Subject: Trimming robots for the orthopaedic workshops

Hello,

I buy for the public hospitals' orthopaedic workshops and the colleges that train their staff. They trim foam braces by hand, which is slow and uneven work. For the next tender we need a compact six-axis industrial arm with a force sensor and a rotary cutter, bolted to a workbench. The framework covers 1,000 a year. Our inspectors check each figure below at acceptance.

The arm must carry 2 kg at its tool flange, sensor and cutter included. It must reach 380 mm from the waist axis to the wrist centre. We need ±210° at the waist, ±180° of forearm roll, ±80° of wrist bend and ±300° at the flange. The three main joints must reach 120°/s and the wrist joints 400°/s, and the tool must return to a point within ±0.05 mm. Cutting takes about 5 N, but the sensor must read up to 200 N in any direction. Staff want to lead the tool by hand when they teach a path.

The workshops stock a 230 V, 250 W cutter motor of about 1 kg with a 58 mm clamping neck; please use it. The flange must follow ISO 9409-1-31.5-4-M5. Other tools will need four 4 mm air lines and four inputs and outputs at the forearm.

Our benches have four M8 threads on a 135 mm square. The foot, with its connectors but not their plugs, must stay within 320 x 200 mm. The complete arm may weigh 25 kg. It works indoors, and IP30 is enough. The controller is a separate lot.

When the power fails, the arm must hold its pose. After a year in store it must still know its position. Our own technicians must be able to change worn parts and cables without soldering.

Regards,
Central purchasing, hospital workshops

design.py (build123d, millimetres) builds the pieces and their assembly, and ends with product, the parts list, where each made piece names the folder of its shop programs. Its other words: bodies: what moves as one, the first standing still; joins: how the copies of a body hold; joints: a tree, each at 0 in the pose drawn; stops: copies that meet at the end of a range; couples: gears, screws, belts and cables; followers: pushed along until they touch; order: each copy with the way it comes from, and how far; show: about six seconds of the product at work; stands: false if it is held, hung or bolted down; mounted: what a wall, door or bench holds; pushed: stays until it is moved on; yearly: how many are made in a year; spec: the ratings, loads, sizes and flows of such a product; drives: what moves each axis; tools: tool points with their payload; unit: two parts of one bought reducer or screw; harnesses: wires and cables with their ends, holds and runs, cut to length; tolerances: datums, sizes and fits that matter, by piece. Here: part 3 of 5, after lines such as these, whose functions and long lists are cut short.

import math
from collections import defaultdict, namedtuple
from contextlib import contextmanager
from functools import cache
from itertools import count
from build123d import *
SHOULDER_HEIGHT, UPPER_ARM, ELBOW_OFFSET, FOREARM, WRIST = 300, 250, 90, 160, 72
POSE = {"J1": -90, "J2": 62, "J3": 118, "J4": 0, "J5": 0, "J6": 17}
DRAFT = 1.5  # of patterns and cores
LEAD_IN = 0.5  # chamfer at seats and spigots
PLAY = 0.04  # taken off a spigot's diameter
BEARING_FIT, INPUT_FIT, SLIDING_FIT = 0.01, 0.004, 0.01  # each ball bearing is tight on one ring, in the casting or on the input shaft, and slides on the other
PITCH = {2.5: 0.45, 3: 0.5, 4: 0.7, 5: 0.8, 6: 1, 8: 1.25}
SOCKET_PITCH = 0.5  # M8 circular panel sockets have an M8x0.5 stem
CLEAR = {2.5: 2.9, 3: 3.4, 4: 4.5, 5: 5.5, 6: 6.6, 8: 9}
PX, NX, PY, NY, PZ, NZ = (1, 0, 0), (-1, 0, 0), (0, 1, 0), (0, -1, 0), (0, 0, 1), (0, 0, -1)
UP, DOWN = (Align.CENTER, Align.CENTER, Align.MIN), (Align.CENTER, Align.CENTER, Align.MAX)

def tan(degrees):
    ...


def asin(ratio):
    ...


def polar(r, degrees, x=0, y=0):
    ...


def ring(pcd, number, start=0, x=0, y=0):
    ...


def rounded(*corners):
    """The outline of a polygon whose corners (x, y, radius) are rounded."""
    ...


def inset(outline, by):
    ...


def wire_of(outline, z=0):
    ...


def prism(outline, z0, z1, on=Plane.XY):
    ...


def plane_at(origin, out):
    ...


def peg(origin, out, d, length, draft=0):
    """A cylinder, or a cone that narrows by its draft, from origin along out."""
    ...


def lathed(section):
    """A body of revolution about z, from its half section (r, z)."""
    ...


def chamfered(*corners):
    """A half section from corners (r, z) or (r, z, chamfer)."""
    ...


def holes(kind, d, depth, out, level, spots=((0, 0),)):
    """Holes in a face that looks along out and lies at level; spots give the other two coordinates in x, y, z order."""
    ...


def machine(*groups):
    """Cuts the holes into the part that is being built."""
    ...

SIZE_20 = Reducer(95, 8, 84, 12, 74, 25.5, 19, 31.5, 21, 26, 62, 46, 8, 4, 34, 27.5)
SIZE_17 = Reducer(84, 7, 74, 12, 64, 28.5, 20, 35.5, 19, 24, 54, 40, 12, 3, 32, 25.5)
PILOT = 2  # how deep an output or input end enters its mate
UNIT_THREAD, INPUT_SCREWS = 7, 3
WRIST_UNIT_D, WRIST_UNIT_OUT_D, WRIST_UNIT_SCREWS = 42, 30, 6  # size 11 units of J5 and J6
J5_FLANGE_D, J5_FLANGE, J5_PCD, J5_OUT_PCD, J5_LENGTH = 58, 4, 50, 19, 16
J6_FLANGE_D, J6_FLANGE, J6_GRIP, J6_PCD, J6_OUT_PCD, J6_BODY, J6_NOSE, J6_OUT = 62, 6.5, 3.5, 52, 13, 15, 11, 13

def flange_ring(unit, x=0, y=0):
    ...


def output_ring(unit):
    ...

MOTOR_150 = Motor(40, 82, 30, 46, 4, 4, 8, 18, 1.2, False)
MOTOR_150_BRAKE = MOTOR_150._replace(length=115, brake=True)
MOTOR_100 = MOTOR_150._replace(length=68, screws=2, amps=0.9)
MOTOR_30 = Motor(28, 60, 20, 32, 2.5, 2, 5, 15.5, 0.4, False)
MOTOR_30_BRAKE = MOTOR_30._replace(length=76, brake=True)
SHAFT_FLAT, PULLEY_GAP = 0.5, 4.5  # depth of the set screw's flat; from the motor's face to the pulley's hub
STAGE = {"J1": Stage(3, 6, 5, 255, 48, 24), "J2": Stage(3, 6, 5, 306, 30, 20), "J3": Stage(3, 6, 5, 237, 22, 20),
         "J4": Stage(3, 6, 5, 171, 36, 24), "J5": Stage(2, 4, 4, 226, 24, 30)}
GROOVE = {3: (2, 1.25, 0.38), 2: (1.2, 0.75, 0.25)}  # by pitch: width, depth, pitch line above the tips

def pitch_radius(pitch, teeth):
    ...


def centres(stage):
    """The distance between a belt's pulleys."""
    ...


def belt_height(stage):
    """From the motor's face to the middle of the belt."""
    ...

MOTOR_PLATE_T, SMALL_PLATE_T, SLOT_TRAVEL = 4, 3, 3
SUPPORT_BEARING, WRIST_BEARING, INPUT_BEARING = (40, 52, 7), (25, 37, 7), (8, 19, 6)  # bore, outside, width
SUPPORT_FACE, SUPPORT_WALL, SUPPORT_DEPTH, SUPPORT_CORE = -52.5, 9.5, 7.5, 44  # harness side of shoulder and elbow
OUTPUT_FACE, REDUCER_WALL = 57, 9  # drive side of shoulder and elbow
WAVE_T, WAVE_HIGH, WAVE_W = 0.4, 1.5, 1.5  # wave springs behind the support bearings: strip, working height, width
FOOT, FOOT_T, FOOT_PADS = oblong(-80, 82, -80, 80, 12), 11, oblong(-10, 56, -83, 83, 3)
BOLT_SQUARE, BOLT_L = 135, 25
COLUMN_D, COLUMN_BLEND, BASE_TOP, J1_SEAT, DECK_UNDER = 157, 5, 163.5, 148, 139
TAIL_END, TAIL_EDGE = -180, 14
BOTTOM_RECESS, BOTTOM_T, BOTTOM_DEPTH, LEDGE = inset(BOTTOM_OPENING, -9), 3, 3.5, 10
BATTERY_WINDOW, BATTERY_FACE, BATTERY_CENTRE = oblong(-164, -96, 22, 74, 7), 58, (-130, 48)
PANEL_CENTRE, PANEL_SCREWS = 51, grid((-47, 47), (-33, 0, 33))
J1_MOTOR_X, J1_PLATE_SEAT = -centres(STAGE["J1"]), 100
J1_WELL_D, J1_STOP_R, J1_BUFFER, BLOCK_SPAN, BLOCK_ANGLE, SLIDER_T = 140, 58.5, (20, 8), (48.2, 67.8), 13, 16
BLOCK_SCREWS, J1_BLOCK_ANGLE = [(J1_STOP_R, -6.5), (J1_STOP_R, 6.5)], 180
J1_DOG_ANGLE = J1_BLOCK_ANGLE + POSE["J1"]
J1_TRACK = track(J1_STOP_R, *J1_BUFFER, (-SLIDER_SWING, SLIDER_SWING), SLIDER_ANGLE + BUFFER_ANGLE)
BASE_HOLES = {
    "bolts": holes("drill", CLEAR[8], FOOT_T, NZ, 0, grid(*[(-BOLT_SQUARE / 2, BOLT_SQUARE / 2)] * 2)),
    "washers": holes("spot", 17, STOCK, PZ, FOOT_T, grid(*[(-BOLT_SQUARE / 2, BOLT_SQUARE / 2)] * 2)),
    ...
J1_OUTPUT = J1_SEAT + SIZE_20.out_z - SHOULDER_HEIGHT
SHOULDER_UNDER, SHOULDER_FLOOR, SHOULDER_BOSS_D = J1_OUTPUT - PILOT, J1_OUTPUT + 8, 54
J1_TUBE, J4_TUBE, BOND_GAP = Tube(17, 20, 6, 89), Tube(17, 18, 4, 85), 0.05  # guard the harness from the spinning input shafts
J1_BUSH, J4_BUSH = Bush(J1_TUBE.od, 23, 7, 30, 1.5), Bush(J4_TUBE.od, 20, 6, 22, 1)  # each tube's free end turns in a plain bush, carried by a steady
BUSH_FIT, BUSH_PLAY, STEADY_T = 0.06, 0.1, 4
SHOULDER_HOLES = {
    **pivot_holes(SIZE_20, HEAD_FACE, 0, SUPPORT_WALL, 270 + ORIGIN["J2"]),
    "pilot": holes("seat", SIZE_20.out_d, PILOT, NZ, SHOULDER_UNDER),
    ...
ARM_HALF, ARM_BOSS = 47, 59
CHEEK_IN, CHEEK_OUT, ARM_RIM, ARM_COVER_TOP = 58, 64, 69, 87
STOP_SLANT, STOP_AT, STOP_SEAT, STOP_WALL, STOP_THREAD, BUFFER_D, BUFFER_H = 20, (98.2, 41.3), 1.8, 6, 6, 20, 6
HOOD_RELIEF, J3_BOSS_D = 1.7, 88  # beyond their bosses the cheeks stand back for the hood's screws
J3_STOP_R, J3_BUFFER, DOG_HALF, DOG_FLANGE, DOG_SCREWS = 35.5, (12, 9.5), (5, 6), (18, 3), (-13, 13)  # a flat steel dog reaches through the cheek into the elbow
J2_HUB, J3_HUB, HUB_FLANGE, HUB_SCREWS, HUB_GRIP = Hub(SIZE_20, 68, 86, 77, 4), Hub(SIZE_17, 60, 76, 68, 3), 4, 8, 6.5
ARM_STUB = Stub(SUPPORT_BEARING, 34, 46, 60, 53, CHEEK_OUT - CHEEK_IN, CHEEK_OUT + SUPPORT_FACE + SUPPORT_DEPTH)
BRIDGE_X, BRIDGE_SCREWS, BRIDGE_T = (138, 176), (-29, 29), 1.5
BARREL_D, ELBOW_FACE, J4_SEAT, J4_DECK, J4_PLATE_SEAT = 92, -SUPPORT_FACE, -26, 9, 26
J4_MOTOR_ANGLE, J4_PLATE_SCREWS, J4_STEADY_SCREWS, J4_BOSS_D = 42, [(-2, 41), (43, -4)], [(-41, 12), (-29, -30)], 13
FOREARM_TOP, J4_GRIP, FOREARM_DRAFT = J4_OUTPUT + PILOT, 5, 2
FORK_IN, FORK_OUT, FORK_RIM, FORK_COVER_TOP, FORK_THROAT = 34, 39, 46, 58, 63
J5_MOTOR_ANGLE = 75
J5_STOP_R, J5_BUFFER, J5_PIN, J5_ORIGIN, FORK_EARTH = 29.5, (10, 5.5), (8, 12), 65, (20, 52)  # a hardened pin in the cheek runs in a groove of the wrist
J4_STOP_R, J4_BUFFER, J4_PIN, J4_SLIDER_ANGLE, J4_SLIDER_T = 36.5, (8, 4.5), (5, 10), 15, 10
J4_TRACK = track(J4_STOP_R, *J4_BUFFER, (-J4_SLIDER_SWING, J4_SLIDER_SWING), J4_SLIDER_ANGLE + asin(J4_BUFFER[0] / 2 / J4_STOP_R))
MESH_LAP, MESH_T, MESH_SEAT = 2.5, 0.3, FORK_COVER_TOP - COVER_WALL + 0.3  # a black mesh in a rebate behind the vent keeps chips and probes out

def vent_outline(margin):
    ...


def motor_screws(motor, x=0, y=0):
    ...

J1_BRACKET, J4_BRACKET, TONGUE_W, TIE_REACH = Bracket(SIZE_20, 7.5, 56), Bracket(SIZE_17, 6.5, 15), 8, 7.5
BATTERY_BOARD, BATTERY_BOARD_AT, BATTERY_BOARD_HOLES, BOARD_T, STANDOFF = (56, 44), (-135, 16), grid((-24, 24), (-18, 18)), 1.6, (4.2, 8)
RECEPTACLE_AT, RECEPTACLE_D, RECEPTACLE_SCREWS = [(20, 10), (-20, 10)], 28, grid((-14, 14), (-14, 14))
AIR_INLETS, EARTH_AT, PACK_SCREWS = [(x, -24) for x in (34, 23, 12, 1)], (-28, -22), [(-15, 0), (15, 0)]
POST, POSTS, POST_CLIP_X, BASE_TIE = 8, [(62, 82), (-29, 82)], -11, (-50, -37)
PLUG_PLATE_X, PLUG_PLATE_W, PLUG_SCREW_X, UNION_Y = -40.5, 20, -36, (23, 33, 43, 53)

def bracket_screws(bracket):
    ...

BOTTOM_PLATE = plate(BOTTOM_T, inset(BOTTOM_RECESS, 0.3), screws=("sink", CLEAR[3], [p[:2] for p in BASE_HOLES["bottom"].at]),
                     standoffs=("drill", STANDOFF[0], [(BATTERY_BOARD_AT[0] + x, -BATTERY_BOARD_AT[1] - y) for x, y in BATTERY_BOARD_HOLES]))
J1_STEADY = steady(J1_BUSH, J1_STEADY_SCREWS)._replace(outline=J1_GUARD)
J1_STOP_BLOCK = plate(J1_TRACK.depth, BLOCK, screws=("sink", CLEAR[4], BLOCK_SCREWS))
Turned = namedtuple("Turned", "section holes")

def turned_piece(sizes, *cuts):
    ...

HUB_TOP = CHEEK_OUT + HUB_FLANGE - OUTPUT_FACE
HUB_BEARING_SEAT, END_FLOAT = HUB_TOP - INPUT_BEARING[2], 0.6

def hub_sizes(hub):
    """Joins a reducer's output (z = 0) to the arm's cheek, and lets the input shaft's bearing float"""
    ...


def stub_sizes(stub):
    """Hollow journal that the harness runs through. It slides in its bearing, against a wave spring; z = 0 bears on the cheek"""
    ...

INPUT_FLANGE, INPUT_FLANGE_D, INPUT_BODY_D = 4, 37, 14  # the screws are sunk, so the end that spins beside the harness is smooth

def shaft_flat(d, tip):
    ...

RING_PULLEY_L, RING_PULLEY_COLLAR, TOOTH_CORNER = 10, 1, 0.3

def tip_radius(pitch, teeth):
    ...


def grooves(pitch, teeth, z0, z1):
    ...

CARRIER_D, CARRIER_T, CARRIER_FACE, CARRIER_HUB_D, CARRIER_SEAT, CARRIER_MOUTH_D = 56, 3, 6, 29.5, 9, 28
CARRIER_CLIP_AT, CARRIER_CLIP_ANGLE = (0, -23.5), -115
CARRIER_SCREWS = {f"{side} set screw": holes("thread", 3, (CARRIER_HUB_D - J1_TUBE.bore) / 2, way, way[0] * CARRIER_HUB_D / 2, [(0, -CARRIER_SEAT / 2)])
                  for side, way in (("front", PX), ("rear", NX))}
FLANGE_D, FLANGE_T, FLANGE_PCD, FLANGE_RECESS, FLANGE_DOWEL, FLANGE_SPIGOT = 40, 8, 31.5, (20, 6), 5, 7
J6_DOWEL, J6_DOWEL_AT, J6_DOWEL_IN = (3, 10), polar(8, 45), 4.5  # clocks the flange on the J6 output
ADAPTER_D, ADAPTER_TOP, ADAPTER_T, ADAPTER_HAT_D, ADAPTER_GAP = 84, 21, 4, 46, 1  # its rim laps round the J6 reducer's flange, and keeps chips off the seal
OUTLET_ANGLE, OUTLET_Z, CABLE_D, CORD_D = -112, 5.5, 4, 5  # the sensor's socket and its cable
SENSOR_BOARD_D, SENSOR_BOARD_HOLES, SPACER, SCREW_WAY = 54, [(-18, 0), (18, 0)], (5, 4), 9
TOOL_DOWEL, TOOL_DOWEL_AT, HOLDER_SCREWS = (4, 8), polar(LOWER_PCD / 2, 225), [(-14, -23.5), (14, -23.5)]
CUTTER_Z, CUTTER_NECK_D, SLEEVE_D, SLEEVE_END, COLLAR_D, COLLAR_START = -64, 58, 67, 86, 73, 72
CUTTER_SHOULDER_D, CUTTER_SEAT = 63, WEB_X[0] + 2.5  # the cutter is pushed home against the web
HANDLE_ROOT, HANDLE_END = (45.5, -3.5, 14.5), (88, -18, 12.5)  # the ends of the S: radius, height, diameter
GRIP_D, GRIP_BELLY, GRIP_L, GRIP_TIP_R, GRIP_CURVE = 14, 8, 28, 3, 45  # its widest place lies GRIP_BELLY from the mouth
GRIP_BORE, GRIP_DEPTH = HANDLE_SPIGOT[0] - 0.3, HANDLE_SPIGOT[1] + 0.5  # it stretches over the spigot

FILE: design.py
def grip_body():
    """Flush with the handle at its mouth (z = 0), it swells a little and tapers to a round tip."""
    centre = GRIP_D / 2 - GRIP_CURVE, GRIP_BELLY
    shoulder = polar(GRIP_CURVE, asin((GRIP_L - GRIP_TIP_R - GRIP_BELLY) / (GRIP_CURVE - GRIP_TIP_R)), *centre)
    with BuildPart() as body:
        with BuildSketch(Plane.XZ):
            with BuildLine():
                Polyline((0, GRIP_L), (0, 0), (HANDLE_END[2] / 2, 0))
                ThreePointArc((HANDLE_END[2] / 2, 0), (GRIP_D / 2, GRIP_BELLY), shoulder)
                TangentArc((0, GRIP_L), shoulder, tangent=(1, 0))
            make_face()
        revolve(axis=Axis.Z)
    return body.part


def make_handle_grip():
    body = grip_body()
    with BuildPart() as grip:
        add(body)
        Cylinder(GRIP_BORE / 2, GRIP_DEPTH, align=UP, mode=Mode.SUBTRACT)
    return grip.part


# ---------------------------------------------------------------- Boards
def make_battery_board():
    with BuildPart() as board:
        Box(*BATTERY_BOARD, BOARD_T, align=UP)
        machine(holes("drill", 3.2, BOARD_T, PZ, BOARD_T, BATTERY_BOARD_HOLES))
    return board.part


def make_sensor_board():
    with BuildPart() as board:
        Cylinder(SENSOR_BOARD_D / 2, BOARD_T, align=UP)
        with Locations(polar(SENSOR_BOARD_D / 2, -OUTLET_ANGLE)):  # way for the socket's leads
            Cylinder(5, BOARD_T, align=UP, mode=Mode.SUBTRACT)
        machine(holes("drill", 3.2, BOARD_T, PZ, BOARD_T, SENSOR_BOARD_HOLES),
                holes("bore", SCREW_WAY, BOARD_T, PZ, BOARD_T, ring(FLANGE_PCD, 4, 45)))  # the mounting screws pass, so the sensor goes on and off whole
    return board.part


# ---------------------------------------------------------------- Bought pieces
RUNNING_GAP = 0.3  # between the parts of a bought unit
PACK, PACK_INSERT, BEAM_GAUGE, POST_GAUGE = (58, 47, 16), 5, (3, 7.5, 0.2), (3, 4.6, 0.2)
FITTING_D, FITTING_L, FITTING_STEM, FITTING_BARB = 8.5, 21, 5, 5
CUTTER_TAIL, CORD_GUARD, CUTTER_NOSE, COLLET_END, BIT_TIP, BIT_D = -136, -174, 108, 127, 217, 6
SWITCH_HUMP, HUMP_HALF = rounded((20, -132, 0), (38, -128, 10), (39, -48, 6), (20, -34, 0)), 13  # height above the axis, place along it
CLIP_T, CLIPS = 0.8, {"Cord clip": 8.5, "Hand clip": 8.5, "Cable clip": CABLE_D, "Coil clip": 13.5, "Elbow clip": 12.5, "Loop clip": 11, "Fork clip": 4.5}  # the cord's clips grip its conduit
WASHER, LOCK_WASHER, LUG_T, SOCKET_STEM, SOCKET_L = (8.4, 16, 1.6), (4.3, 8, 0.5), 0.8, 7, 19
SENSOR_SOCKET_STEM, CLIP_SPACER, TIE_MOUNT = 2.5, (3.2, 6, 4), (8, 12, 3)
TIE_X, TIE_SLANT, TIE_W, TIE_T, CORD_Y = (189, 50), (17, 0), 3.6, 1, (-33, 27)  # the upper ties lean, to pass round the cheek beyond the web


def revolved(section, *groups):
    return turned_piece(Turned(section, dict(enumerate(groups))))


def tube(bore, od, z0, z1, *groups):
    return revolved([(bore / 2, z0), (od / 2, z0), (od / 2, z1), (bore / 2, z1)], *groups)


def output_threads(unit):
    return holes("thread", unit.out_m, UNIT_THREAD, PZ, unit.out_z, output_ring(unit))


def input_threads(unit):
    return holes("thread", 3, UNIT_THREAD, NZ, -unit.in_z, ring(unit.in_pcd, INPUT_SCREWS))


J5_THREADS = holes("thread", 3, UNIT_THREAD, NZ, -J5_LENGTH, ring(J5_OUT_PCD, WRIST_UNIT_SCREWS))
J6_THREADS = holes("thread", 3, UNIT_THREAD, PZ, J6_OUT, ring(J6_OUT_PCD, 4))
J6_MOTOR_THREADS = holes("thread", MOTOR_30.screw, 5, NZ, -J6_BODY, [(x, -y) for x, y in motor_screws(MOTOR_30)])
J6_SET_SCREW = holes("thread", 3, (MOTOR_30.pilot - MOTOR_30.shaft) / 2 + SHAFT_FLAT, PX, MOTOR_30.pilot / 2, [(0, -5)])
PACK_THREADS = holes("thread", 3, PACK_INSERT, PZ, 0, PACK_SCREWS)


def make_reducer_housing(unit):
    body, shaft, race, top = (unit.body - PLAY) / 2, unit.shaft / 2 + RUNNING_GAP, unit.out_d / 2 + RUNNING_GAP, unit.out_z - PILOT - 1
    return revolved(chamfered((shaft, -unit.depth), (body, -unit.depth, 0.8), (body, 0), (unit.od / 2, 0), (unit.od / 2, unit.flange, LEAD_IN), (body, unit.flange),
                              (body, top, 0.8), (race, top), (race, 2), (shaft, 2)), holes("drill", 3.5, unit.flange, PZ, unit.flange, flange_ring(unit)))


def make_reducer_output(unit):
    shaft, rim = unit.shaft / 2 + RUNNING_GAP, (unit.out_d - SLIDING_FIT) / 2
    return revolved(chamfered((shaft, 2 + RUNNING_GAP), (rim, 2 + RUNNING_GAP), (rim, unit.out_z, LEAD_IN), (shaft, unit.out_z)), output_threads(unit))


def make_reducer_input(unit):
    step, end = -unit.depth - RUNNING_GAP, (unit.in_d - PLAY) / 2
    return revolved(chamfered((unit.bore / 2, -unit.in_z, LEAD_IN), (end, -unit.in_z, LEAD_IN), (end, step), (unit.shaft / 2, step), (unit.shaft / 2, unit.out_z - 1),
                              (unit.bore / 2, unit.out_z - 1)), input_threads(unit))


def make_j5_reducer_housing():
    body, race, end = (WRIST_UNIT_D - PLAY) / 2, WRIST_UNIT_OUT_D / 2 + RUNNING_GAP, PILOT + 1 - J5_LENGTH
    return revolved(chamfered((race, end), (body, end, LEAD_IN), (body, 0), (J5_FLANGE_D / 2, 0), (J5_FLANGE_D / 2, J5_FLANGE, LEAD_IN), (2.8, J5_FLANGE), (2.8, 0),
                              (race, 0)), holes("drill", CLEAR[3], J5_FLANGE, PZ, J5_FLANGE, ring(J5_PCD, WRIST_UNIT_SCREWS)))


def make_j5_reducer_output():
    rim = (WRIST_UNIT_OUT_D - PLAY) / 2
    return revolved(chamfered((0, -J5_LENGTH), (rim, -J5_LENGTH, LEAD_IN), (rim, -RUNNING_GAP), (14, -RUNNING_GAP), (14, -6), (0, -6)), J5_THREADS)


def make_j5_reducer_input():
    r, tip = MOTOR_30.shaft / 2, MOTOR_30.shaft_length
    return turned_piece(Turned(chamfered((0, -5.7), (13.7, -5.7), (13.7, -0.3), (r, -0.3), (r, tip, 0.3), (0, tip)), {}), shaft_flat(2 * r, tip))


def make_j6_reducer_housing():
    body, race, spots = (WRIST_UNIT_D - PLAY) / 2, WRIST_UNIT_OUT_D / 2 + RUNNING_GAP, ring(J6_PCD, WRIST_UNIT_SCREWS)
    return revolved(chamfered((MOTOR_30.pilot / 2 + 0.02, -J6_BODY), (body, -J6_BODY, LEAD_IN), (body, 0), (J6_FLANGE_D / 2, 0), (J6_FLANGE_D / 2, J6_FLANGE, 1), (body, J6_FLANGE),
                              (body, J6_NOSE, 1), (race, J6_NOSE), (race, 2), (MOTOR_30.pilot / 2 + 0.02, 2)),
                    holes("drill", CLEAR[3], J6_FLANGE, PZ, J6_FLANGE, spots), holes("spot", 6, J6_FLANGE - J6_GRIP, PZ, J6_FLANGE, spots), J6_MOTOR_THREADS)


def make_j6_reducer_output():
    rim = (WRIST_UNIT_OUT_D - PLAY) / 2
    return revolved(chamfered((0, 2.3), (rim, 2.3), (rim, J6_OUT, LEAD_IN), (0, J6_OUT)), J6_THREADS, holes("seat", FLANGE_SPIGOT, PILOT + 0.5, PZ, J6_OUT),
                    holes("pin", J6_DOWEL[0] + PLAY, J6_DOWEL_IN + 0.5, PZ, J6_OUT, [(J6_DOWEL_AT[0], -J6_DOWEL_AT[1])]))


def make_j6_wave_generator():
    with BuildPart() as plug:
        with BuildSketch(Plane.XY.offset(-9)):
            Circle(MOTOR_30.pilot / 2 - RUNNING_GAP)
            Circle(MOTOR_30.shaft / 2, mode=Mode.SUBTRACT)
            with Locations((MOTOR_30.shaft / 2, 0)):
                Rectangle(2 * SHAFT_FLAT, MOTOR_30.shaft)
        extrude(amount=10.7)
        machine(J6_SET_SCREW)
    return plug.part


def motor_flange(motor):
    return 5 if motor.screw > 3 else 4


def motor_sockets(motor):
    """(middle of the mouth, way out, way of the row) of the power and the encoder socket."""
    if motor.brake:
        return [((0, way * motor.frame / 4, -motor.length - 1), NZ, PX) for way in (-1, 1)]
    return [((motor.frame / 2 + 1, 0, z - motor.length), PX, PY) for z in (18, 8)]

def make_motor(motor):
    cap, flange = motor.frame * 0.6 + 6, motor_flange(motor)
    with BuildPart() as case:
        with BuildSketch():
            RectangleRounded(motor.frame, motor.frame, motor.frame / 14)
        extrude(amount=-motor.length)
        with Locations((0, 0, -flange)):  # fluted corners, for the screws
            with PolarLocations(motor.pcd / 2 + 2, 4, 45):
                Cylinder(motor.screw + 2, motor.length, align=DOWN, mode=Mode.SUBTRACT)
        for z in [cap - motor.length] + [cap + motor.frame / 2 - motor.length] * motor.brake:  # joints of the encoder's cap and the brake
            with BuildSketch(Plane.XY.offset(z)):
                Rectangle(motor.frame + 2, motor.frame + 2)
                Rectangle(motor.frame - 1, motor.frame - 1, mode=Mode.SUBTRACT)
            extrude(amount=0.8, mode=Mode.SUBTRACT)
        Cylinder(motor.pilot / 2, 2, align=UP)
        Cylinder(motor.shaft / 2 + RUNNING_GAP, 20, mode=Mode.SUBTRACT)
        add(peg((0, 0, -8), NZ, motor.frame / 2 + 2 * RUNNING_GAP, motor.frame * 0.9), mode=Mode.SUBTRACT)
        machine(holes("drill", CLEAR[motor.screw], flange, PZ, 0, motor_screws(motor)))
        for (mouth, out, row), size in zip(motor_sockets(motor), ((14.5, 7.5), (9.3, 4.6))):
            with Locations(Plane(mouth, x_dir=row, z_dir=out)):
                Box(size[0] + 1.6, size[1] + 1.6, 1, align=DOWN)
                Box(*size, 6, align=DOWN, mode=Mode.SUBTRACT)
    return case.part


def make_rotor(motor):
    r, magnets, low = motor.shaft / 2, motor.frame / 4, RUNNING_GAP - 8 - motor.frame * 0.9
    section = chamfered((0, low), (magnets, low), (magnets, -8 - RUNNING_GAP), (r, -8 - RUNNING_GAP), (r, motor.shaft_length, 0.3), (0, motor.shaft_length))
    return turned_piece(Turned(section, {}), shaft_flat(motor.shaft, motor.shaft_length))


def pulley_thread(stage, bore):
    return holes("thread", 3, 5, PX, bore / 2 + 4, [(0, stage.hub / 2)])


def make_pulley(stage, teeth, bore):
    tip, low, high = tip_radius(stage.pitch, teeth), stage.hub + 1, stage.hub + stage.width + 2
    section = [(bore / 2, 0), (bore / 2 + 4, 0), (bore / 2 + 4, stage.hub), (tip + 1.8, stage.hub), (tip + 1.8, low), (tip, low), (tip, high), (tip + 1.8, high),
               (tip + 1.8, high + 1), (bore / 2, high + 1)]
    return turned_piece(Turned(section, {"set screw": pulley_thread(stage, bore)}), grooves(stage.pitch, teeth, low, high))


def belt_point(stage, s, h=0):
    """The point s along the pitch line, clockwise from where the belt leaves the driven pulley, and h outside it."""
    r1, r2, c = pitch_radius(stage.pitch, stage.driven), pitch_radius(stage.pitch, stage.driver), centres(stage)
    a = math.asin((r1 - r2) / c)
    run, wrap, start = c * math.cos(a), r2 * (math.pi - 2 * a), 90 - math.degrees(a)
    if s < run:
        return polar(s, start - 90, *polar(r1 + h, start))
    if s < run + wrap:
        return polar(r2 + h, start - math.degrees((s - run) / r2), c)
    if s < 2 * run + wrap:
        return polar(s - run - wrap, -start - 90, *polar(r2 + h, -start, c))
    return polar(r1 + h, -start - math.degrees((s - 2 * run - wrap) / r1))


def mesh_angles(stage):
    """How far the driven and the driving pulley are turned, so that a groove meets a tooth of the belt."""
    teeth = [belt_point(stage, s) for s in range(stage.pitch, stage.length, stage.pitch)]
    (x1, y1), (x2, y2) = min(teeth), max(teeth)
    return math.degrees(math.atan2(y1, x1)), math.degrees(math.atan2(y2, x2 - centres(stage)))


def make_belt(stage):
    width, depth, land = GROOVE[stage.pitch]
    tooth = [(-0.48 * width, 0.02 - land), (-0.22 * width, -land - 0.88 * depth), (0.22 * width, -land - 0.88 * depth), (0.48 * width, 0.02 - land)]
    back = [(x, 0, pitch_radius(stage.pitch, n) + stage.pitch / 4) for x, n in ((0, stage.driven), (centres(stage), stage.driver))]
    with BuildPart() as belt:
        with BuildSketch():
            add(Face(wire_of(back)))
            Polygon(*[belt_point(stage, (s + u) % stage.length, h) for s in range(0, stage.length, stage.pitch) for u, h in tooth][::-1], align=None, mode=Mode.SUBTRACT)
        extrude(amount=stage.width / 2, both=True)
    return belt.part


def make_bearing_ring(bearing, outer):
    bore, od, width = bearing
    race = bore / 2 + 0.16 * (od - bore)
    balls = [(race, 0.7 * width), (race + 1, width / 2), (race, 0.3 * width)]
    if outer:
        return revolved(chamfered((race + 0.2, 0), (od / 2, 0, 0.3), (od / 2, width, 0.3), (race + 0.2, width), *[(r + 0.2, z) for r, z in balls]))
    return revolved(chamfered((bore / 2, 0, 0.3), (race, 0), *balls[::-1], (race, width), (bore / 2, width, 0.3)))


CAP_HEAD = {2.5: (4.5, 2), 3: (5.5, 2.5), 4: (7, 3), 5: (8.5, 4), 6: (10, 5)}  # diameter, key
BUTTON_HEAD = {3: (5.7, 1.65, 2), 4: (7.6, 2.2, 2.5), 8: (14, 4.4, 5)}  # diameter, height, key


def make_screw(standard, d, length):
    r = d / 2
    if standard == "ISO4762":
        head, top, key = [(r, 0), (CAP_HEAD[d][0] / 2, 0), (CAP_HEAD[d][0] / 2, d, d / 10)], d, CAP_HEAD[d][1]
    elif standard == "ISO7380":
        across, top, key = BUTTON_HEAD[d]
        head = [(r, 0), (across / 2, 0), (across / 2, 0.15 * top), (0.455 * across, 0.4 * top), (0.23 * across, top)]
    elif standard == "ISO10642":
        head, top, key = [(r, -0.62 * d), (1.12 * d, 0)], 0, 2
    else:
        head, top, key = [(r, 0)], 0, 1.5
    with BuildPart() as screw:
        add(lathed(chamfered((0, -length), (r, -length, 0.12 * d), *head, (0, top))))
        with BuildSketch(Plane.XY.offset(top)):
            RegularPolygon(key / 2, 6, major_radius=False)
        extrude(amount=-0.6 * key, mode=Mode.SUBTRACT)
    return screw.part


def make_nut(d, across, height):
    with BuildPart() as nut:
        with BuildSketch():
            RegularPolygon(across / 2, 6, major_radius=False)
            Circle(d / 2, mode=Mode.SUBTRACT)
        extrude(amount=height)
    return nut.part


def make_dowel(d, length):
    return revolved(chamfered((0, 0), (d / 2, 0, d / 10), (d / 2, length, d / 10), (0, length)))


def make_buffer():
    r = STOP_THREAD / 2
    return revolved(chamfered((0, -STOP_WALL), (r, -STOP_WALL, LEAD_IN), (r, 0), (BUFFER_D / 2, 0), (BUFFER_D / 2, BUFFER_H, 0.8), (0, BUFFER_H)))


def make_buffer_plug(d, height):
    return revolved(chamfered((0, 0), (d / 2, 0, 0.3), (d / 2, height, 0.3), (0, height)))


def make_wave_spring(bearing):
    bore, wave = bearing[0] / 2 + 0.15, (WAVE_HIGH - WAVE_T) / 2
    rims = [Edge.make_spline([(*polar(r, a), wave + polar(wave, 3 * a)[0]) for a in range(0, 360, 10)], periodic=True) for r in (bore, bore + WAVE_W)]
    with BuildPart() as spring:
        extrude(Face.make_surface_from_curves(*rims), amount=WAVE_T, dir=PZ)
    return spring.part


def make_air_fitting():
    r, end = FITTING_D / 2, -FITTING_STEM - FITTING_BARB
    return revolved(chamfered((0.9, end), (1.4, end), (1.7, end + 2), (1.4, end + 2), (1.4, -FITTING_STEM), (3, -FITTING_STEM, 0.5), (3, 0), (r, 0), (r, FITTING_L - 3, 0.5),
                              (3, FITTING_L - 3), (3, FITTING_L - 1.5), (r, FITTING_L - 1.5), (r, FITTING_L, 0.5), (2, FITTING_L), (2, 6), (0.9, 6)))


def make_socket(stem):
    return revolved(chamfered((0, -stem), (4, -stem, 0.5), (4, 0), (4.8, 0), (4.8, SOCKET_L, 0.5), (3.5, SOCKET_L), (3.5, 12), (0, 12)))


RECEPTACLE_FLANGE, RECEPTACLE_BACK = 3, 12
CONTACTS = [(0, 0), *ring(7, 6), *ring(14, 12), *ring(21, 18)]


def make_receptacle():
    with BuildPart() as socket:
        with BuildSketch():
            RectangleRounded(36, 36, 4)
        extrude(amount=RECEPTACLE_FLANGE)
        add(peg((0, 0, -RECEPTACLE_BACK), PZ, RECEPTACLE_D, RECEPTACLE_BACK + 18))
        add([peg((0, 0, 13), (*polar(1, a), 0), 2.5, RECEPTACLE_D / 2 + 1.5) for a in (90, 210, 330)])  # bayonet pins
        machine(holes("drill", CLEAR[3], RECEPTACLE_FLANGE, PZ, RECEPTACLE_FLANGE, RECEPTACLE_SCREWS), holes("bore", RECEPTACLE_D - 3, 11, PZ, 18))
        add([peg((x, y, 7), PZ, 1, 7) for x, y in CONTACTS])
    return socket.part


def make_battery_pack():
    with BuildPart() as pack:
        Box(*PACK, align=DOWN)
        with Locations((0, 0, -8)):
            Box(PACK[0] - 6, PACK[1], PACK[2], align=DOWN, mode=Mode.SUBTRACT)
        add([peg((3 - PACK[0] / 2, y, -8.5), PX, 14.5, PACK[0] - 6) for y in (-15, 0, 15)])
        machine(PACK_THREADS)
    return pack.part


def make_gauge(size):
    """Two grids in line: on a beam or post that bends in an S, one is stretched while the other is squeezed."""
    with BuildPart() as foil:
        Box(*size, align=UP)
    return foil.part


def make_cutter_body():
    """Built along z, with its bit upward."""
    neck, shoulder = CUTTER_NECK_D / 2, CUTTER_SHOULDER_D / 2
    with BuildPart() as body:
        with BuildSketch(Plane.XZ):
            add(Face(wire_of(rounded((0, CORD_GUARD, 0), (5, CORD_GUARD, 1), (6.5, CUTTER_TAIL, 0), (29, CUTTER_TAIL, 10), (34, -80, 200), (34, -42, 20), (shoulder, -22, 20),
                                     (shoulder, CUTTER_SEAT, 0.3), (neck, CUTTER_SEAT, 0),
                                     (neck, SLEEVE_END + 8, 6), (19, SLEEVE_END + 9, 1), (17, CUTTER_NOSE, 5), (6.3, CUTTER_NOSE, 0), (6.3, 70, 0), (0, 70, 0)))))
        revolve(axis=Axis.Z)
        hump = prism(SWITCH_HUMP, -HUMP_HALF, HUMP_HALF, Plane.YZ)
        add(hump.fillet(4, [edge for edge in hump.edges() if abs(edge.center().X) > 1 and edge.center().Y > 21]))
        with Locations((0, 0, CUTTER_TAIL)):  # air slots
            with PolarLocations(15, 10):
                Box(9, 2.5, 5, mode=Mode.SUBTRACT)
    return body.part


def make_cutter_spindle():
    with BuildPart() as spindle:
        add(peg((0, 0, 70.3), PZ, 12, CUTTER_NOSE + 6 - 70.3))
        with BuildSketch(Plane.XY.offset(CUTTER_NOSE + 6)):  # collet nut
            RegularPolygon(7.5, 6, major_radius=False)
        extrude(amount=COLLET_END - CUTTER_NOSE - 6)
        chamfer(spindle.edges().group_by(Axis.Z)[-1], 1.5)
        machine(holes("bore", BIT_D - 0.04, 22, PZ, COLLET_END))  # the collet, drawn shut on the shank
    return spindle.part


def make_cutter_bit():
    with BuildPart() as bit:
        add(peg((0, 0, COLLET_END - 22), PZ, BIT_D, BIT_TIP - COLLET_END + 22))
        fillet(bit.edges().sort_by(Axis.Z)[-1], 2.5)
        with Locations((0, 0, BIT_TIP)):  # flutes, with a cutting edge on each land
            with PolarLocations(BIT_D / 2, 4):
                Cylinder(1.6, 26, align=DOWN, mode=Mode.SUBTRACT)
    return bit.part


def make_end_bush(guard):
    """Pushed over a guard tube's free end (z = 0), with a round lip for the harness to slide on; it pulls off for service"""
    bore, seat, rim = guard.bore / 2, (guard.od - 0.08) / 2, guard.od / 2 + 2.5
    with BuildPart() as bush:
        with BuildSketch(Plane.XZ):
            add(Face(wire_of(rounded((seat, -2.5, 0), (rim, -2.5, 0), (rim, 3, 0.6), (bore, 3, 2.5), (bore, 0, 0), (seat, 0, 0)))))
        revolve(axis=Axis.Z)
    return bush.part


def make_plain_bush(bush):
    """Its flange bears at z = 0."""
    bore, seat = (bush.bore + BUSH_PLAY) / 2, (bush.od + BUSH_FIT) / 2
    return revolved(chamfered((bore, bush.flange - bush.length, 0.3), (seat, bush.flange - bush.length, 0.3), (seat, 0), (bush.flange_d / 2, 0), (bush.flange_d / 2, bush.flange),
                              (bore, bush.flange)))


def make_vent_mesh():
    with BuildPart() as patch:
        add(prism(vent_outline(MESH_LAP), -MESH_T / 2, MESH_T / 2))
    return patch.part


def clip_reach(d):
    return d / 2 + 4.25


def make_clip(d):
    r = d / 2
    with BuildPart() as clip:
        with BuildSketch(Plane.XZ):
            with Locations((-4, 0)):
                Rectangle(clip_reach(d) + 4, CLIP_T, align=Align.MIN)
            with Locations((clip_reach(d), r + CLIP_T)):
                Circle(r + CLIP_T)
                Circle(r, mode=Mode.SUBTRACT)
        extrude(amount=4, both=True)
        machine(holes("drill", CLEAR[3], CLIP_T, PZ, CLIP_T))
    return clip.part


def make_tie_mount():
    with BuildPart() as mount:
        Box(*TIE_MOUNT, align=UP)
        Box(TIE_MOUNT[0], TIE_W + 1.4, TIE_MOUNT[2] - 1, align=UP, mode=Mode.SUBTRACT)
    return mount.part


def cable_tie(outline, slant):
    """A strap drawn tight round the outline, with its head on the arm's upper side; it leans about the cover's top."""
    with BuildPart() as tie:
        with BuildSketch(Plane.YZ):
            add(Face(wire_of(inset(outline, -TIE_T))))
            with Locations((-ARM_HALF, CHEEK_OUT)):
                Rectangle(4, 5)
            add(Face(wire_of(outline)), mode=Mode.SUBTRACT)
        extrude(amount=20, both=True)
        with Locations(Pos(0, 0, ARM_COVER_TOP) * Rot(0, -slant, 0)):
            Box(TIE_W, 3 * ARM_HALF, 2 * ARM_HALF, mode=Mode.INTERSECT)
    return tie.part


def cord_height(d):
    return ARM_COVER_TOP + d / 2 + 0.2


def tie_over_cover(cord_y, d):
    rim, roll = ARM_HALF - ARM_RIM * tan(DRAFT) - 0.45, (30.4, ARM_COVER_TOP - 13, 13.3)
    return [(rim, ARM_RIM, 0.5), roll, (cord_y, cord_height(d), d / 2), (-roll[0], *roll[1:]), (-rim, ARM_RIM, 0.5)]


def make_cheek_tie(k, side):
    """The upper (0) or lower (1) tie, round the cord (side 1) or the sensor's cable (-1)."""
    inside = (CHEEK_IN + HOOD_RELIEF, CHEEK_IN)[k]
    corner = ARM_HALF - inside * tan(DRAFT)
    return cable_tie([(corner, inside, 0.1), *tie_over_cover(CORD_Y[k], CORD_D if side > 0 else CABLE_D), (-corner, inside, 0.1)], side * TIE_SLANT[k])


# ---------------------------------------------------------------- Parts list
PIECES = {}
PAINT, PLASTIC = "#deddd6 paint", "#deddd6 plastic"


def made(material, finish, *names):
    for name in names:
        folder = name.lower().replace(" ", "_")
        PIECES[name] = {"folder": folder, "material": material, "finish": finish}


def bought(name, sold_as, material=None, finish=None, grams=None, **more):
    PIECES[name] = {key: value for key, value in dict(bought=sold_as, material=material, finish=finish, grams=grams, **more).items() if value}


def tapped(group):
    return [{"male": False, "d": group.d, "pitch": PITCH[group.d], "from": p, "to": [a - group.depth * b for a, b in zip(p, group.out)]} for p in group.at]


def stud(d, to, pitch=None):
    return [{"male": True, "d": d, "pitch": pitch or PITCH[d], "from": (0, 0, 0), "to": to}]


made("aluminium A356", PAINT, "Base", "Shoulder", "Upper arm", "Elbow block", "Forearm", "Wrist housing")
made("ABS V0", PLASTIC, "Arm cover", "Elbow cover left", "Elbow cover right", "Forearm cover left", "Forearm cover right", "Wrist cover")
made("steel DC01", PAINT, "Connector panel", "Battery cover", "Shoulder lid", "Throat lid")
made("steel DC01", "zinc steel", "Bottom plate", "Motor plate", "J4 motor plate", "J5 motor plate", "Harness bridge", "J1 harness bracket", "J4 harness bracket", "Base bridge", "Plug plate")
made("mild steel S235", "zinc steel", "J1 stop block", "J1 stop slider", "J4 stop slider")
made("stainless steel 304", "stainless steel", "J1 guard tube", "J4 guard tube")
made("steel C45", "blackened steel", "J2 output hub", "J3 output hub", "Arm bearing stub", "Wrist bearing stub", "J2 input shaft", "J3 input shaft", "J3 stop dog", "J4 stop ring")
made("aluminium 6061-T6", "aluminium", "J1 ring pulley", "J4 ring pulley", "Tie post", "Elbow side plate left", "Elbow side plate right", "J1 tube steady", "J4 tube steady", "J1 harness carrier")
made("aluminium 6061-T6", "black anodised aluminium", "Sensor adapter", "Tool adapter")
made("aluminium 7075-T6", "black anodised aluminium", "Sensor body")
made("stainless steel 303", "stainless steel", "Tool flange", "Sensor shell")
made("alloy steel 42CrMo4", "#1d1d20 paint", "Guide handle")
made("aluminium A356", "#1d1d20 paint", "Cutter holder")
made("FR4", "green", "Battery board", "Sensor board")
made("rubber NBR", "#5a2c26 rubber", "Handle grip")
made("steel DC01", "blackened steel", "Cord tab")

RATIO = {"J1": 50, "J2": 160, "J3": 100, "J4": 50, "J5": 100, "J6": 50}  # of the reducers
for axis, unit, size, torque, grams in (("J1", SIZE_20, 20, 25, (990, 290, 100)), ("J2", SIZE_20, "20 high-torque", 52, (990, 290, 100)),
                                        ("J3", SIZE_17, 17, 24, (705, 205, 90)), ("J4", SIZE_17, 17, 16, (705, 205, 90))):
    sold_as = f"strain wave reducer, sealed hollow unit {size} with crossed roller bearing, {RATIO[axis]} to 1, {torque} N m, bore {unit.bore}"
    bought(f"{axis} reducer housing", sold_as, "alloy steel", "grey steel", grams[0])
    bought(f"{axis} reducer output", sold_as, "bearing steel", "bright steel", grams[1], threads=tapped(output_threads(unit)))
    bought(f"{axis} reducer input", sold_as, "alloy steel", "bright steel", grams[2], threads=tapped(input_threads(unit)))
for axis, torque, threads in (("J5", 5, J5_THREADS), ("J6", 3.5, J6_THREADS)):
    sold_as = f"strain wave reducer, sealed unit 11 with crossed roller bearing, {RATIO[axis]} to 1, {torque} N m"
    bought(f"{axis} reducer housing", sold_as, "alloy steel", "grey steel", 160, threads=axis == "J6" and tapped(J6_MOTOR_THREADS))
    bought(f"{axis} reducer output", sold_as, "bearing steel", "bright steel", 50, threads=tapped(threads))
    bought(f"{axis} reducer input", sold_as, "alloy steel", "bright steel", 22, threads=axis == "J6" and tapped(J6_SET_SCREW))
MOTOR_NAME = {MOTOR_150: "150 W servo", MOTOR_150_BRAKE: "150 W brake servo", MOTOR_100: "100 W servo", MOTOR_30: "30 W servo", MOTOR_30_BRAKE: "30 W brake servo"}
for motor, rating, grams in ((MOTOR_150, "150 W 0.48", 500), (MOTOR_150_BRAKE, "150 W 0.48", 750), (MOTOR_100, "100 W 0.32", 400),
                             (MOTOR_30, "30 W 0.095", 180), (MOTOR_30_BRAKE, "30 W 0.095", 260)):
    sold_as = f"AC servo motor 200 V {rating} N m, 6000 rpm, {motor.frame} mm frame, 17-bit absolute encoder" + ", spring-applied 24 V brake" * motor.brake
    bought(MOTOR_NAME[motor] + " stator", sold_as, "steel", "black paint", 0.85 * grams)
    bought(MOTOR_NAME[motor] + " rotor", sold_as, "steel", "bright steel", 0.15 * grams)


def pulley_name(stage, teeth, bore):
    return f"Pulley {stage.pitch}M {teeth}T bore {bore}"


for axis, teeth, bore, grams in (("J1", 24, 8, 11), ("J2", 30, 8, 17), ("J3", 20, 8, 8), ("J3", 22, 8, 9), ("J5", 24, 5, 4), ("J5", 30, 5, 6)):
    stage = STAGE[axis]
    bought(pulley_name(stage, teeth, bore), f"timing pulley round-tooth {stage.pitch} mm, {teeth} teeth, {stage.width} mm belt, bore {bore}", "aluminium 6061", "aluminium", grams,
           threads=tapped(pulley_thread(stage, bore)))
for axis, stage in STAGE.items():
    bought(f"{axis} belt", f"timing belt round-tooth {stage.pitch} mm, {stage.width} wide, endless, {stage.length} long, {stage.length // stage.pitch} teeth", "rubber", "black rubber",
           round(stage.length * stage.width * stage.pitch / 1400, 1), flexible=True)
for side, grams in (("inner", 12), ("outer", 21)):
    bought(f"Support bearing {side} ring", "thin section ball bearing 61808-2RS, 40 x 52 x 7, 3.4 kN static", "bearing steel", "bright steel", grams)
    bought(f"Wrist bearing {side} ring", "BEARING 6805")
    bought(f"Input bearing {side} ring", "BEARING 698")
for name, (bore, _, _) in (("Support", SUPPORT_BEARING), ("Wrist", WRIST_BEARING)):
    bought(f"{name} wave spring", f"narrow wave spring washer for {bore} mm shaft, 3 high when free, 40 N at {WAVE_HIGH}", "spring steel", "bright steel", flexible=True)
bought("Stop buffer", f"stop buffer, urethane 90 Shore A, {BUFFER_D} x {BUFFER_H}, M6 stud", "polyurethane", "#c9c8c0 rubber", 4.5, threads=stud(STOP_THREAD, (0, 0, -STOP_WALL)))
for axis, (size, height) in (("J1", J1_BUFFER), ("J3", J3_BUFFER), ("J4", J4_BUFFER), ("J5", J5_BUFFER)):
    bought(f"{axis} buffer", f"solid buffer plug, urethane 95 Shore A, {size} x {height}", "polyurethane", "black rubber")
bought("Air fitting", "push-in pneumatic bulkhead fitting M6, 4 mm tube, barb inside, 10 bar", "brass", "black plastic", 5, threads=stud(6, (0, 0, -FITTING_STEM)))
bought("Hand socket", "circular panel socket M8, 5 pins, long M8x0.5 stem, with leads, 30 V 1.5 A", "brass", "nickel", 7, threads=stud(8, (0, 0, -SOCKET_STEM), SOCKET_PITCH))
bought("Sensor socket", "circular panel socket M8, 5 pins, M8x0.5 stem, with leads, 30 V 1.5 A", "brass", "nickel", 6, threads=stud(8, (0, 0, -SENSOR_SOCKET_STEM), SOCKET_PITCH))
bought("Power receptacle", "bayonet flange receptacle, 37 solder contacts, key A, 250 V 5 A", "aluminium", "nickel", 45)
bought("Signal receptacle", "bayonet flange receptacle, 37 solder contacts, key B, 250 V 5 A", "aluminium", "nickel", 45)
bought("Battery pack", "battery holder with three ER6 primary cells in parallel, 3.6 V 6 Ah, with one low-drop Schottky protection diode a cell, 0.5 A fuse and lead", "ABS", "#4b3a78 plastic", 68, threads=tapped(PACK_THREADS))
bought("Strain gauge", "half-bridge foil strain gauge, two 1000 ohm grids 5 apart, matched to aluminium, three leads", "polyimide", "#c47a1c plastic", 0.01)
bought("Shear gauge", "half-bridge foil strain gauge, two 1000 ohm grids 3 apart, matched to aluminium, three leads", "polyimide", "#c47a1c plastic", 0.01)
bought("Clip spacer", "spacer sleeve {1} x {0} x {2}".format(*CLIP_SPACER), "steel", "zinc steel")
bought("Board spacer", "spacer sleeve {} x 3.2 x {}".format(*SPACER), "PA6", "white plastic", 0.1)
bought("Board standoff", "STANDOFF M3x8")
bought("Flange dowel", "ISO2338 5x10")
for name, (size, length) in (("J6 dowel", J6_DOWEL), ("Tool dowel", TOOL_DOWEL)):
    bought(name, f"ISO2338 {size}x{length}")
for axis, (size, length) in (("J4", J4_PIN), ("J5", J5_PIN)):
    bought(f"{axis} stop pin", f"hardened dowel pin ISO 8734, {size} m6 x {length}", "bearing steel", "bright steel")
bought("Foot washer", "ISO7089 M8", finish="blackened steel")
bought("Foot bolt", f"ISO7380 M8x{BOLT_L}", finish="blackened steel")  # goes into the bench
bought("Nut M4", "ISO4032 M4", finish="blackened steel")
bought("Earth screw", "ISO4762 M4x8", finish="zinc steel")
bought("Earth stud", "ISO4762 M4x12", finish="zinc steel")
bought("Earth lock washer", "serrated lock washer DIN 6798 A 4.3", "spring steel", "zinc steel")
bought("Tool screw", "ISO4762 M4x10", finish="brass")
CUTTER = "rotary cutter motor 230 V 250 W, 25000 rpm, double insulated, with thermal cut-out, cord and 6 mm collet"
bought("Cutter body", CUTTER, "PA6-GF30", "#1d1d20 plastic", 950)
bought("Cutter spindle", CUTTER, "steel", "blackened steel", 52)
bought("Cutter bit", "ball-nosed foam cutter 6 x 112, four flutes", "tool steel", "bright steel", 23)
for axis, (bore, od, length, flange_d, _) in (("J1", J1_BUSH), ("J4", J4_BUSH)):
    bought(f"{axis} tube bush", f"dry-running polymer flanged plain bush {bore} x {od} x {length}, flange {flange_d}, for an H7 seat", "PA6-GF30", "dark grey plastic")
bought("J4 end bush", f"insulating end bush for {J4_TUBE.od} mm conduit", "PVC", "black plastic")
bought("Vent mesh", "self-adhesive vent patch, woven polyester mesh with 0.1 mm openings, oval 11 x 35", "PET", "black plastic", 0.1)
for clip_name, size in CLIPS.items():
    bought(clip_name, f"nylon P-clip {size} mm, 8 wide, M3", "PA6", "black plastic" if clip_name == "Hand clip" else "white plastic")
bought("Tie mount", "cable tie mount 8 x 12, heat-stabilised nylon, for bonding", "PA6", "white plastic")
CHEEK_TIES = {1: ("Upper cord tie", "Cord tie"), -1: ("Upper cable tie", "Cable tie")}
for tie_name in (*CHEEK_TIES[1], *CHEEK_TIES[-1]):
    bought(tie_name, "cable tie 3.6 x 300, nylon, 180 N", "PA6", "white plastic", 1.1, flexible=True)
STANDARD = {"Cap": "ISO4762", "Button": "ISO7380", "Countersunk": "ISO10642", "Set": "ISO4026"}

# ---------------------------------------------------------------- Where the links stand
SIDE, FLIP, OTHER_SIDE = Plane.YZ.location, Rot(180, 0, 0), Rot(0, 180, 0)
BENCH_TOP = BOLT_L - WASHER[2] - FOOT_T + BASE_HOLES["washers"].depth  # the bench's top, above the tips of the hold-down bolts
AT_BASE = Pos(0, 0, BENCH_TOP) * Rot(0, 0, -90)
AT_SHOULDER = AT_BASE * Pos(0, 0, SHOULDER_HEIGHT)
AT_J1_STOP = AT_BASE * Pos(0, 0, J1_SEAT)
AT_ARM = AT_SHOULDER * SIDE * Rot(0, 0, 90 + POSE["J2"])
AT_ELBOW = AT_BASE * Pos(0, *polar(UPPER_ARM, 90 + POSE["J2"], -ELBOW_OFFSET, SHOULDER_HEIGHT))
AT_WRIST = AT_ELBOW * Pos(0, 0, -FOREARM)
AT_FOREARM = AT_WRIST * SIDE
AT_J4_STOP = AT_WRIST * Pos(0, 0, FOREARM_TOP - J4_TRACK.depth) * Rot(0, 0, -90)
AT_PLUG_PLATE = AT_ELBOW * Pos(PLUG_PLATE_X, 0, POSTS[0][1] + POST / 2)
AT_HAND = AT_WRIST * Pos(0, 0, -WRIST) * Rot(0, 0, POSE["J1"] - POSE["J6"])
AT_CUTTER = AT_HAND * Pos(0, 0, CUTTER_Z) * SIDE
AT_PANEL = AT_BASE * Plane((TAIL_END, 0, PANEL_CENTRE), x_dir=NY, z_dir=NX).location
AT_BATTERY = AT_BASE * plane_at((BATTERY_CENTRE[0], BATTERY_FACE, BATTERY_CENTRE[1]), PY).location
AT_BOTTOM = AT_BASE * Pos(0, 0, BOTTOM_DEPTH) * FLIP
AT_SENSOR_BOARD = AT_HAND * Pos(0, 0, -ADAPTER_T - SPACER[1]) * FLIP


def point(frame, x=0, y=0, z=0):
    return [round(v, 4) for v in (frame * Pos(x, y, z)).position]


def heading(frame, way=PZ):
    return [round(v, 6) for v in (frame * Pos(*way)).position - frame.position]


# ---------------------------------------------------------------- Assembly, step by step
PLACES, BODIES, JOINS, ORDER, COUPLES, MOTOR_AT = defaultdict(list), defaultdict(list), [], [], [], {}
SPINNERS, DRIVEN_BY, FITTINGS, EARTH_SCREWS, BENCH = [], {}, {}, {}, [ORDER]


def copies(piece, body, *places):
    names = [f"{piece}-{len(PLACES[piece]) + k + 1}" for k in range(len(places))]
    PLACES[piece] += places
    BODIES[body] += names
    return names


def placed(name, piece):
    return [at * piece for at in PLACES[name]]


def step(names, way, travel=200):
    BENCH[-1].append({"put": names, "from": way, "travel": travel})
    return names


def put(piece, body, place, way=PZ, join=None, travel=200):
    """One copy, which comes in from way, in its own frame."""
    name, = step(copies(piece, body, place), heading(place, way), travel)
    if join:
        JOINS.append([name, *join])
    return name


def fit(piece, body, frame, group, grip=0):
    """A copy at each of the holes, standing grip above their mouth."""
    return step(copies(piece, body, *[frame * plane_at(p, group.out).offset(grip).location for p in group.at]), heading(frame, group.out))


def screws(size, body, frame, group, grip=0):
    """Screws, nuts and studs go in with medium threadlocker; those of the ABS covers and the earth points go in dry."""
    head, thread = size.split()
    bought(f"{head} screw {thread}", f"{STANDARD[head]} {thread}", finish="blackened steel")
    return fit(f"{head} screw {thread}", body, frame, group, grip)


def spots(out, level, at=((0, 0),)):
    return holes("drill", 0, 0, out, level, at)


@contextmanager
def bench(name, way, frame=AT_BASE):
    """What is put within is built aside, and then comes in as one from way."""
    BENCH.append([])
    yield
    steps = BENCH.pop()
    BENCH[-1] += [{"group": name, "steps": steps}, {"put": ["@" + name], "from": heading(frame, way), "travel": 250}]


def clip_down(name, body, place, screw):
    """A clip that comes before its harness is opened again to take it"""
    put(name, body, place, travel=120)
    screws(screw, body, place, spots(PZ, CLIP_T))


def spinner(body, on, frame):
    SPINNERS.append({"name": body, "type": "hinge", "on": on, "moves": body, "at": point(frame), "axis": heading(frame)})


def reducer(axis, housing_on, housing_at, output_on, output_at, input_at):
    return step([*copies(f"{axis} reducer housing", housing_on, housing_at), *copies(f"{axis} reducer output", output_on, output_at),
                 *copies(f"{axis} reducer input", f"{axis} input", input_at)], heading(housing_at))


def bearing(name, place, outer_on, inner_on, seat=None, shaft=None):
    """Pressed into its seat by the outer ring, or onto its shaft by the inner one."""
    outer, inner = step([*copies(f"{name} outer ring", outer_on, place), *copies(f"{name} inner ring", inner_on, place)], heading(place))
    JOINS.append([outer, seat, "press"] if seat else [inner, shaft, "press"])


def pulley(stage, teeth, bore, body, place):
    name = put(pulley_name(stage, teeth, bore), body, place * Pos(0, 0, PULLEY_GAP))
    screws("Set M3x4", body, place, spots(PX, bore / 2 - SHAFT_FLAT + 4, [(0, PULLEY_GAP + stage.hub / 2)]))
    return name


def servo(axis, motor, link, place, rotor_body, rotor_at):
    MOTOR_AT[axis] = motor, place
    DRIVEN_BY[axis] = step([*copies(MOTOR_NAME[motor] + " stator", link, place), *copies(MOTOR_NAME[motor] + " rotor", rotor_body, rotor_at)], heading(place, NZ))
    spinner(rotor_body, link, rotor_at)


def fasten_servo(axis, link):
    motor, place = MOTOR_AT[axis]
    screws("Cap M4x10" if motor.screw > 3 else "Cap M2.5x8", link, place, spots(NZ, 0, motor_screws(motor)), motor_flange(motor))


def belt_drive(axis, motor, link, frame, turn, mount, mount_at, way):
    """Motor, plate and pulley, built aside. frame: on the driven axis, level with the motor's face, x toward the motor."""
    stage = STAGE[axis]
    shaft = frame * Pos(centres(stage), 0)
    rotor_at = shaft * Rot(0, 0, mesh_angles(stage)[1])
    with bench(f"{axis} motor unit", way):
        put(mount, link, mount_at or shaft * Rot(0, 0, turn))
        servo(axis, motor, link, shaft * Rot(0, 0, turn), f"{axis} rotor", rotor_at)
        fasten_servo(axis, link)
        driver = pulley(stage, stage.driver, motor.shaft, f"{axis} rotor", rotor_at)
    spinner(f"{axis} input", link, frame)
    return driver


def belt(axis, link, frame, driver, driven):
    name, = copies(f"{axis} belt", link, frame * Pos(0, 0, belt_height(STAGE[axis])))
    BENCH[-1].append({"put": [name], "in_place": "wound"})  # endless: slipped over the pulleys while the motor is loose
    COUPLES.append({"follows": f"{axis} rotor", "drive": f"{axis} input", "between": [driver, driven], "belt": name})


def in_mesh(axis, frame):
    return frame * Rot(0, 0, mesh_angles(STAGE[axis])[0])


def under_bracket(link, frame, bracket, piece, short, long):
    """The screws of a hollow joint's output; two longer ones also hold the harness bracket."""
    screws(short, link, frame, spots(PZ, 0, output_ring(bracket.unit)[1:-1]))
    name = put(piece, link, frame)
    screws(long, link, frame, spots(PZ, BRIDGE_T, bracket_screws(bracket)))
    return name


def buffers(axis, link, frame, way, casting):
    """frame: on the joint's axis, level with the floor of the dog's way."""
    return [put(f"{axis} buffer", link, frame * Pos(*polar(way.radius, end)), join=[casting, "glue"]) for end in way.ends]


def in_barrel(frame, face, way):
    """The floor of a groove on the harness side, seen from outside; its ends as seen from there."""
    return frame * SIDE * Pos(0, 0, face + way.depth) * FLIP, way._replace(ends=[-end for end in way.ends])


def bearing_stub(name, piece, sizes, link, place):
    """The stub slides into its bearing with the wave spring on its journal."""
    with bench(f"{piece} unit {len(PLACES[piece]) + 1}", PZ, place):
        put(piece, link, place)
        put(f"{name} wave spring", link, place * Pos(0, 0, sizes.bearing[2] - sizes.length), NZ)


def pivot(axis, hub, link, frame, casting, features, drive):
    """Reducer and support bearing in the barrel of J2 or J3."""
    unit, seat = hub.unit, OUTPUT_FACE - hub.unit.out_z
    on_arm = drive * Pos(0, 0, seat - CHEEK_OUT)
    reducer(axis, link, frame * Pos(features["reducer"].at[0]) * SIDE, "upper arm", on_arm, in_mesh(axis, on_arm))
    screws("Cap M3x16", link, frame, features["flange"], unit.flange)
    bearing("Support bearing", frame * plane_at(features["bearing"].at[0], NX).offset(-SUPPORT_DEPTH).location, link, "upper arm", casting)

def close_pivot(axis, hub, x, drive):
    """The input shaft goes in through the support bearing; then hub and stub join the upper arm to the barrel."""
    turned = in_mesh(axis, drive) * Pos(0, 0, OUTPUT_FACE - hub.unit.out_z - CHEEK_OUT)
    shaft = put(f"{axis} input shaft", f"{axis} input", turned * Pos(0, 0, -hub.unit.in_z), NZ)
    screws("Countersunk M3x8", f"{axis} input", turned, input_threads(hub.unit), INPUT_FLANGE)
    sizes, at = hub_sizes(hub), AT_ARM * Pos(x, 0, OUTPUT_FACE)
    put(f"{axis} output hub", "upper arm", at)
    screws(f"Cap M{hub.unit.out_m}x12", "upper arm", at, sizes.holes["output"], HUB_GRIP - HUB_TOP)
    screws(f"Cap M{hub.screw}x10", "upper arm", at, sizes.holes["flange"])
    bearing("Input bearing", at * Pos(0, 0, HUB_BEARING_SEAT), "upper arm", f"{axis} input", shaft=shaft)
    at = AT_ARM * Pos(x, 0, -CHEEK_OUT) * FLIP
    bearing_stub("Support", "Arm bearing stub", ARM_STUB, "upper arm", at)
    screws("Button M3x8", "upper arm", at, stub_sizes(ARM_STUB).holes["flange"])
    return pulley(STAGE[axis], STAGE[axis].driven, INPUT_BEARING[0], f"{axis} input", in_mesh(axis, drive))


DRIVE = {"J1": AT_BASE * Pos(0, 0, J1_PLATE_SEAT - MOTOR_PLATE_T) * Rot(0, 0, 180),
         "J2": AT_ARM * Pos(0, 0, CHEEK_OUT),
         "J3": AT_ARM * Pos(UPPER_ARM, 0, CHEEK_OUT) * Rot(0, 0, 180),
         "J4": AT_ELBOW * Pos(0, 0, J4_PLATE_SEAT + MOTOR_PLATE_T) * Rot(0, 0, J4_MOTOR_ANGLE) * FLIP,
         "J5": AT_FOREARM * Pos(0, 0, FORK_OUT) * Rot(0, 0, J5_MOTOR_ANGLE)}


def hollow_joint(axis, unit, link, next_link, seat_at, way):
    """Reducer of J1 or J4 with its ring pulley. A harness runs through the belt's loop: it is unplugged beside the joint, and a new belt passes over its end and the loosened steady."""
    turned = Plane(seat_at.position, x_dir=heading(in_mesh(axis, DRIVE[axis]), PX), z_dir=way).location
    with bench(f"{axis} reducer unit", way):
        reducer(axis, link, seat_at, next_link, seat_at, turned)
        name = put(f"{axis} ring pulley", f"{axis} input", turned * Pos(0, 0, -unit.in_z) * FLIP)
        screws("Cap M3x14", f"{axis} input", turned, input_threads(unit), RING_PULLEY_L)
    return name


def steady_tube(axis, link, place, sizes, guard):
    """The steady goes over the guard tube's free end; gives the place of that end."""
    with bench(f"{axis} steady unit", PZ, place):
        carrier = put(f"{axis} tube steady", link, place)
        put(f"{axis} tube bush", link, place * Pos(0, 0, sizes.t), join=[carrier, "press"])
    screws("Countersunk M4x12", link, place, sizes.holes["screws"])
    return PLACES[f"{axis} guard tube"][0] * Pos(0, 0, guard.length)


def stop_block(link, place):
    put("J1 stop block", link, place)
    screws("Countersunk M4x16", link, place, J1_STOP_BLOCK.holes["screws"])


def build_base():
    put("Base", "base", AT_BASE)
    driven = hollow_joint("J1", SIZE_20, "base", "shoulder", AT_BASE * Pos(0, 0, J1_SEAT), PZ)
    screws("Cap M3x16", "base", AT_BASE, BASE_HOLES["flange"], SIZE_20.flange)
    driver = belt_drive("J1", MOTOR_150, "base", DRIVE["J1"], 0, "Motor plate", None, NZ)
    belt("J1", "base", DRIVE["J1"], driver, driven)
    screws("Cap M4x10", "base", AT_BASE, BASE_HOLES["motor"], MOTOR_PLATE_T)
    stop_block("base", AT_J1_STOP * Rot(0, 0, J1_BLOCK_ANGLE))
    buffers("J1", "base", AT_J1_STOP, J1_TRACK, "Base-1")
    put("J1 stop slider", "J1 stop", AT_J1_STOP)  # greased; the shoulder closes its way, 1 above it


def build_bottom():
    with bench("bottom unit", NZ):
        bottom = put("Bottom plate", "base", AT_BOTTOM)
        feet = AT_BASE * Pos(*BATTERY_BOARD_AT, BOTTOM_DEPTH - BOTTOM_T)
        standoffs = step(copies("Board standoff", "base", *[feet * Pos(x, y) for x, y in BATTERY_BOARD_HOLES]), NZ)
        JOINS.extend([name, bottom, "press"] for name in standoffs)  # self-clinching
        put("Battery board", "base", feet * Pos(0, 0, STANDOFF[1]))
        screws("Button M3x6", "base", feet, spots(PZ, STANDOFF[1] + BOARD_T, BATTERY_BOARD_HOLES))
    screws("Countersunk M3x8", "base", AT_BOTTOM, BOTTOM_PLATE.holes["screws"])


def build_shoulder():
    with bench("shoulder unit", PZ):
        casting = put("Shoulder", "shoulder", AT_SHOULDER)
        put("J1 guard tube", "shoulder", AT_SHOULDER * Pos(0, 0, J1_OUTPUT + J1_TUBE.seat) * FLIP, join=[casting, "glue"])
        stop_block("shoulder", AT_SHOULDER * Pos(0, 0, SHOULDER_UNDER) * Rot(0, 0, J1_DOG_ANGLE) * FLIP)
    end = steady_tube("J1", "base", AT_BASE * Pos(0, 0, J1_PLATE_SEAT) * FLIP, J1_STEADY, J1_TUBE)
    put("J1 harness carrier", "shoulder", end)
    for thread in CARRIER_SCREWS.values():
        names = screws("Set M3x6", "shoulder", end, thread)
        ORDER[-1] = {"put": names, "path": [heading(end, move) for move in ((25 * thread.out[0], 0, 0), (0, 0, 150))]}
    clip_down("Coil clip", "shoulder", end * Pos(*CARRIER_CLIP_AT, CARRIER_FACE) * Rot(0, 0, CARRIER_CLIP_ANGLE), "Button M3x5")
    ORDER.append({"put": copies("Base bridge", "base", AT_BASE * Pos(0, 0, LEDGE)), "path": [heading(AT_BASE, move) for move in ((0, 10, 0), (0, 0, -100))]})
    screws("Countersunk M3x10", "base", AT_BASE, BASE_HOLES["bridge"])
    under_bracket("shoulder", AT_SHOULDER * Pos(0, 0, SHOULDER_FLOOR), J1_BRACKET, "J1 harness bracket", "Cap M4x14", "Cap M4x16")
    screws("Button M3x5", "shoulder", AT_SHOULDER, SHOULDER_HOLES["plug"])
    pivot("J2", J2_HUB, "shoulder", AT_SHOULDER, casting, SHOULDER_HOLES, DRIVE["J2"])
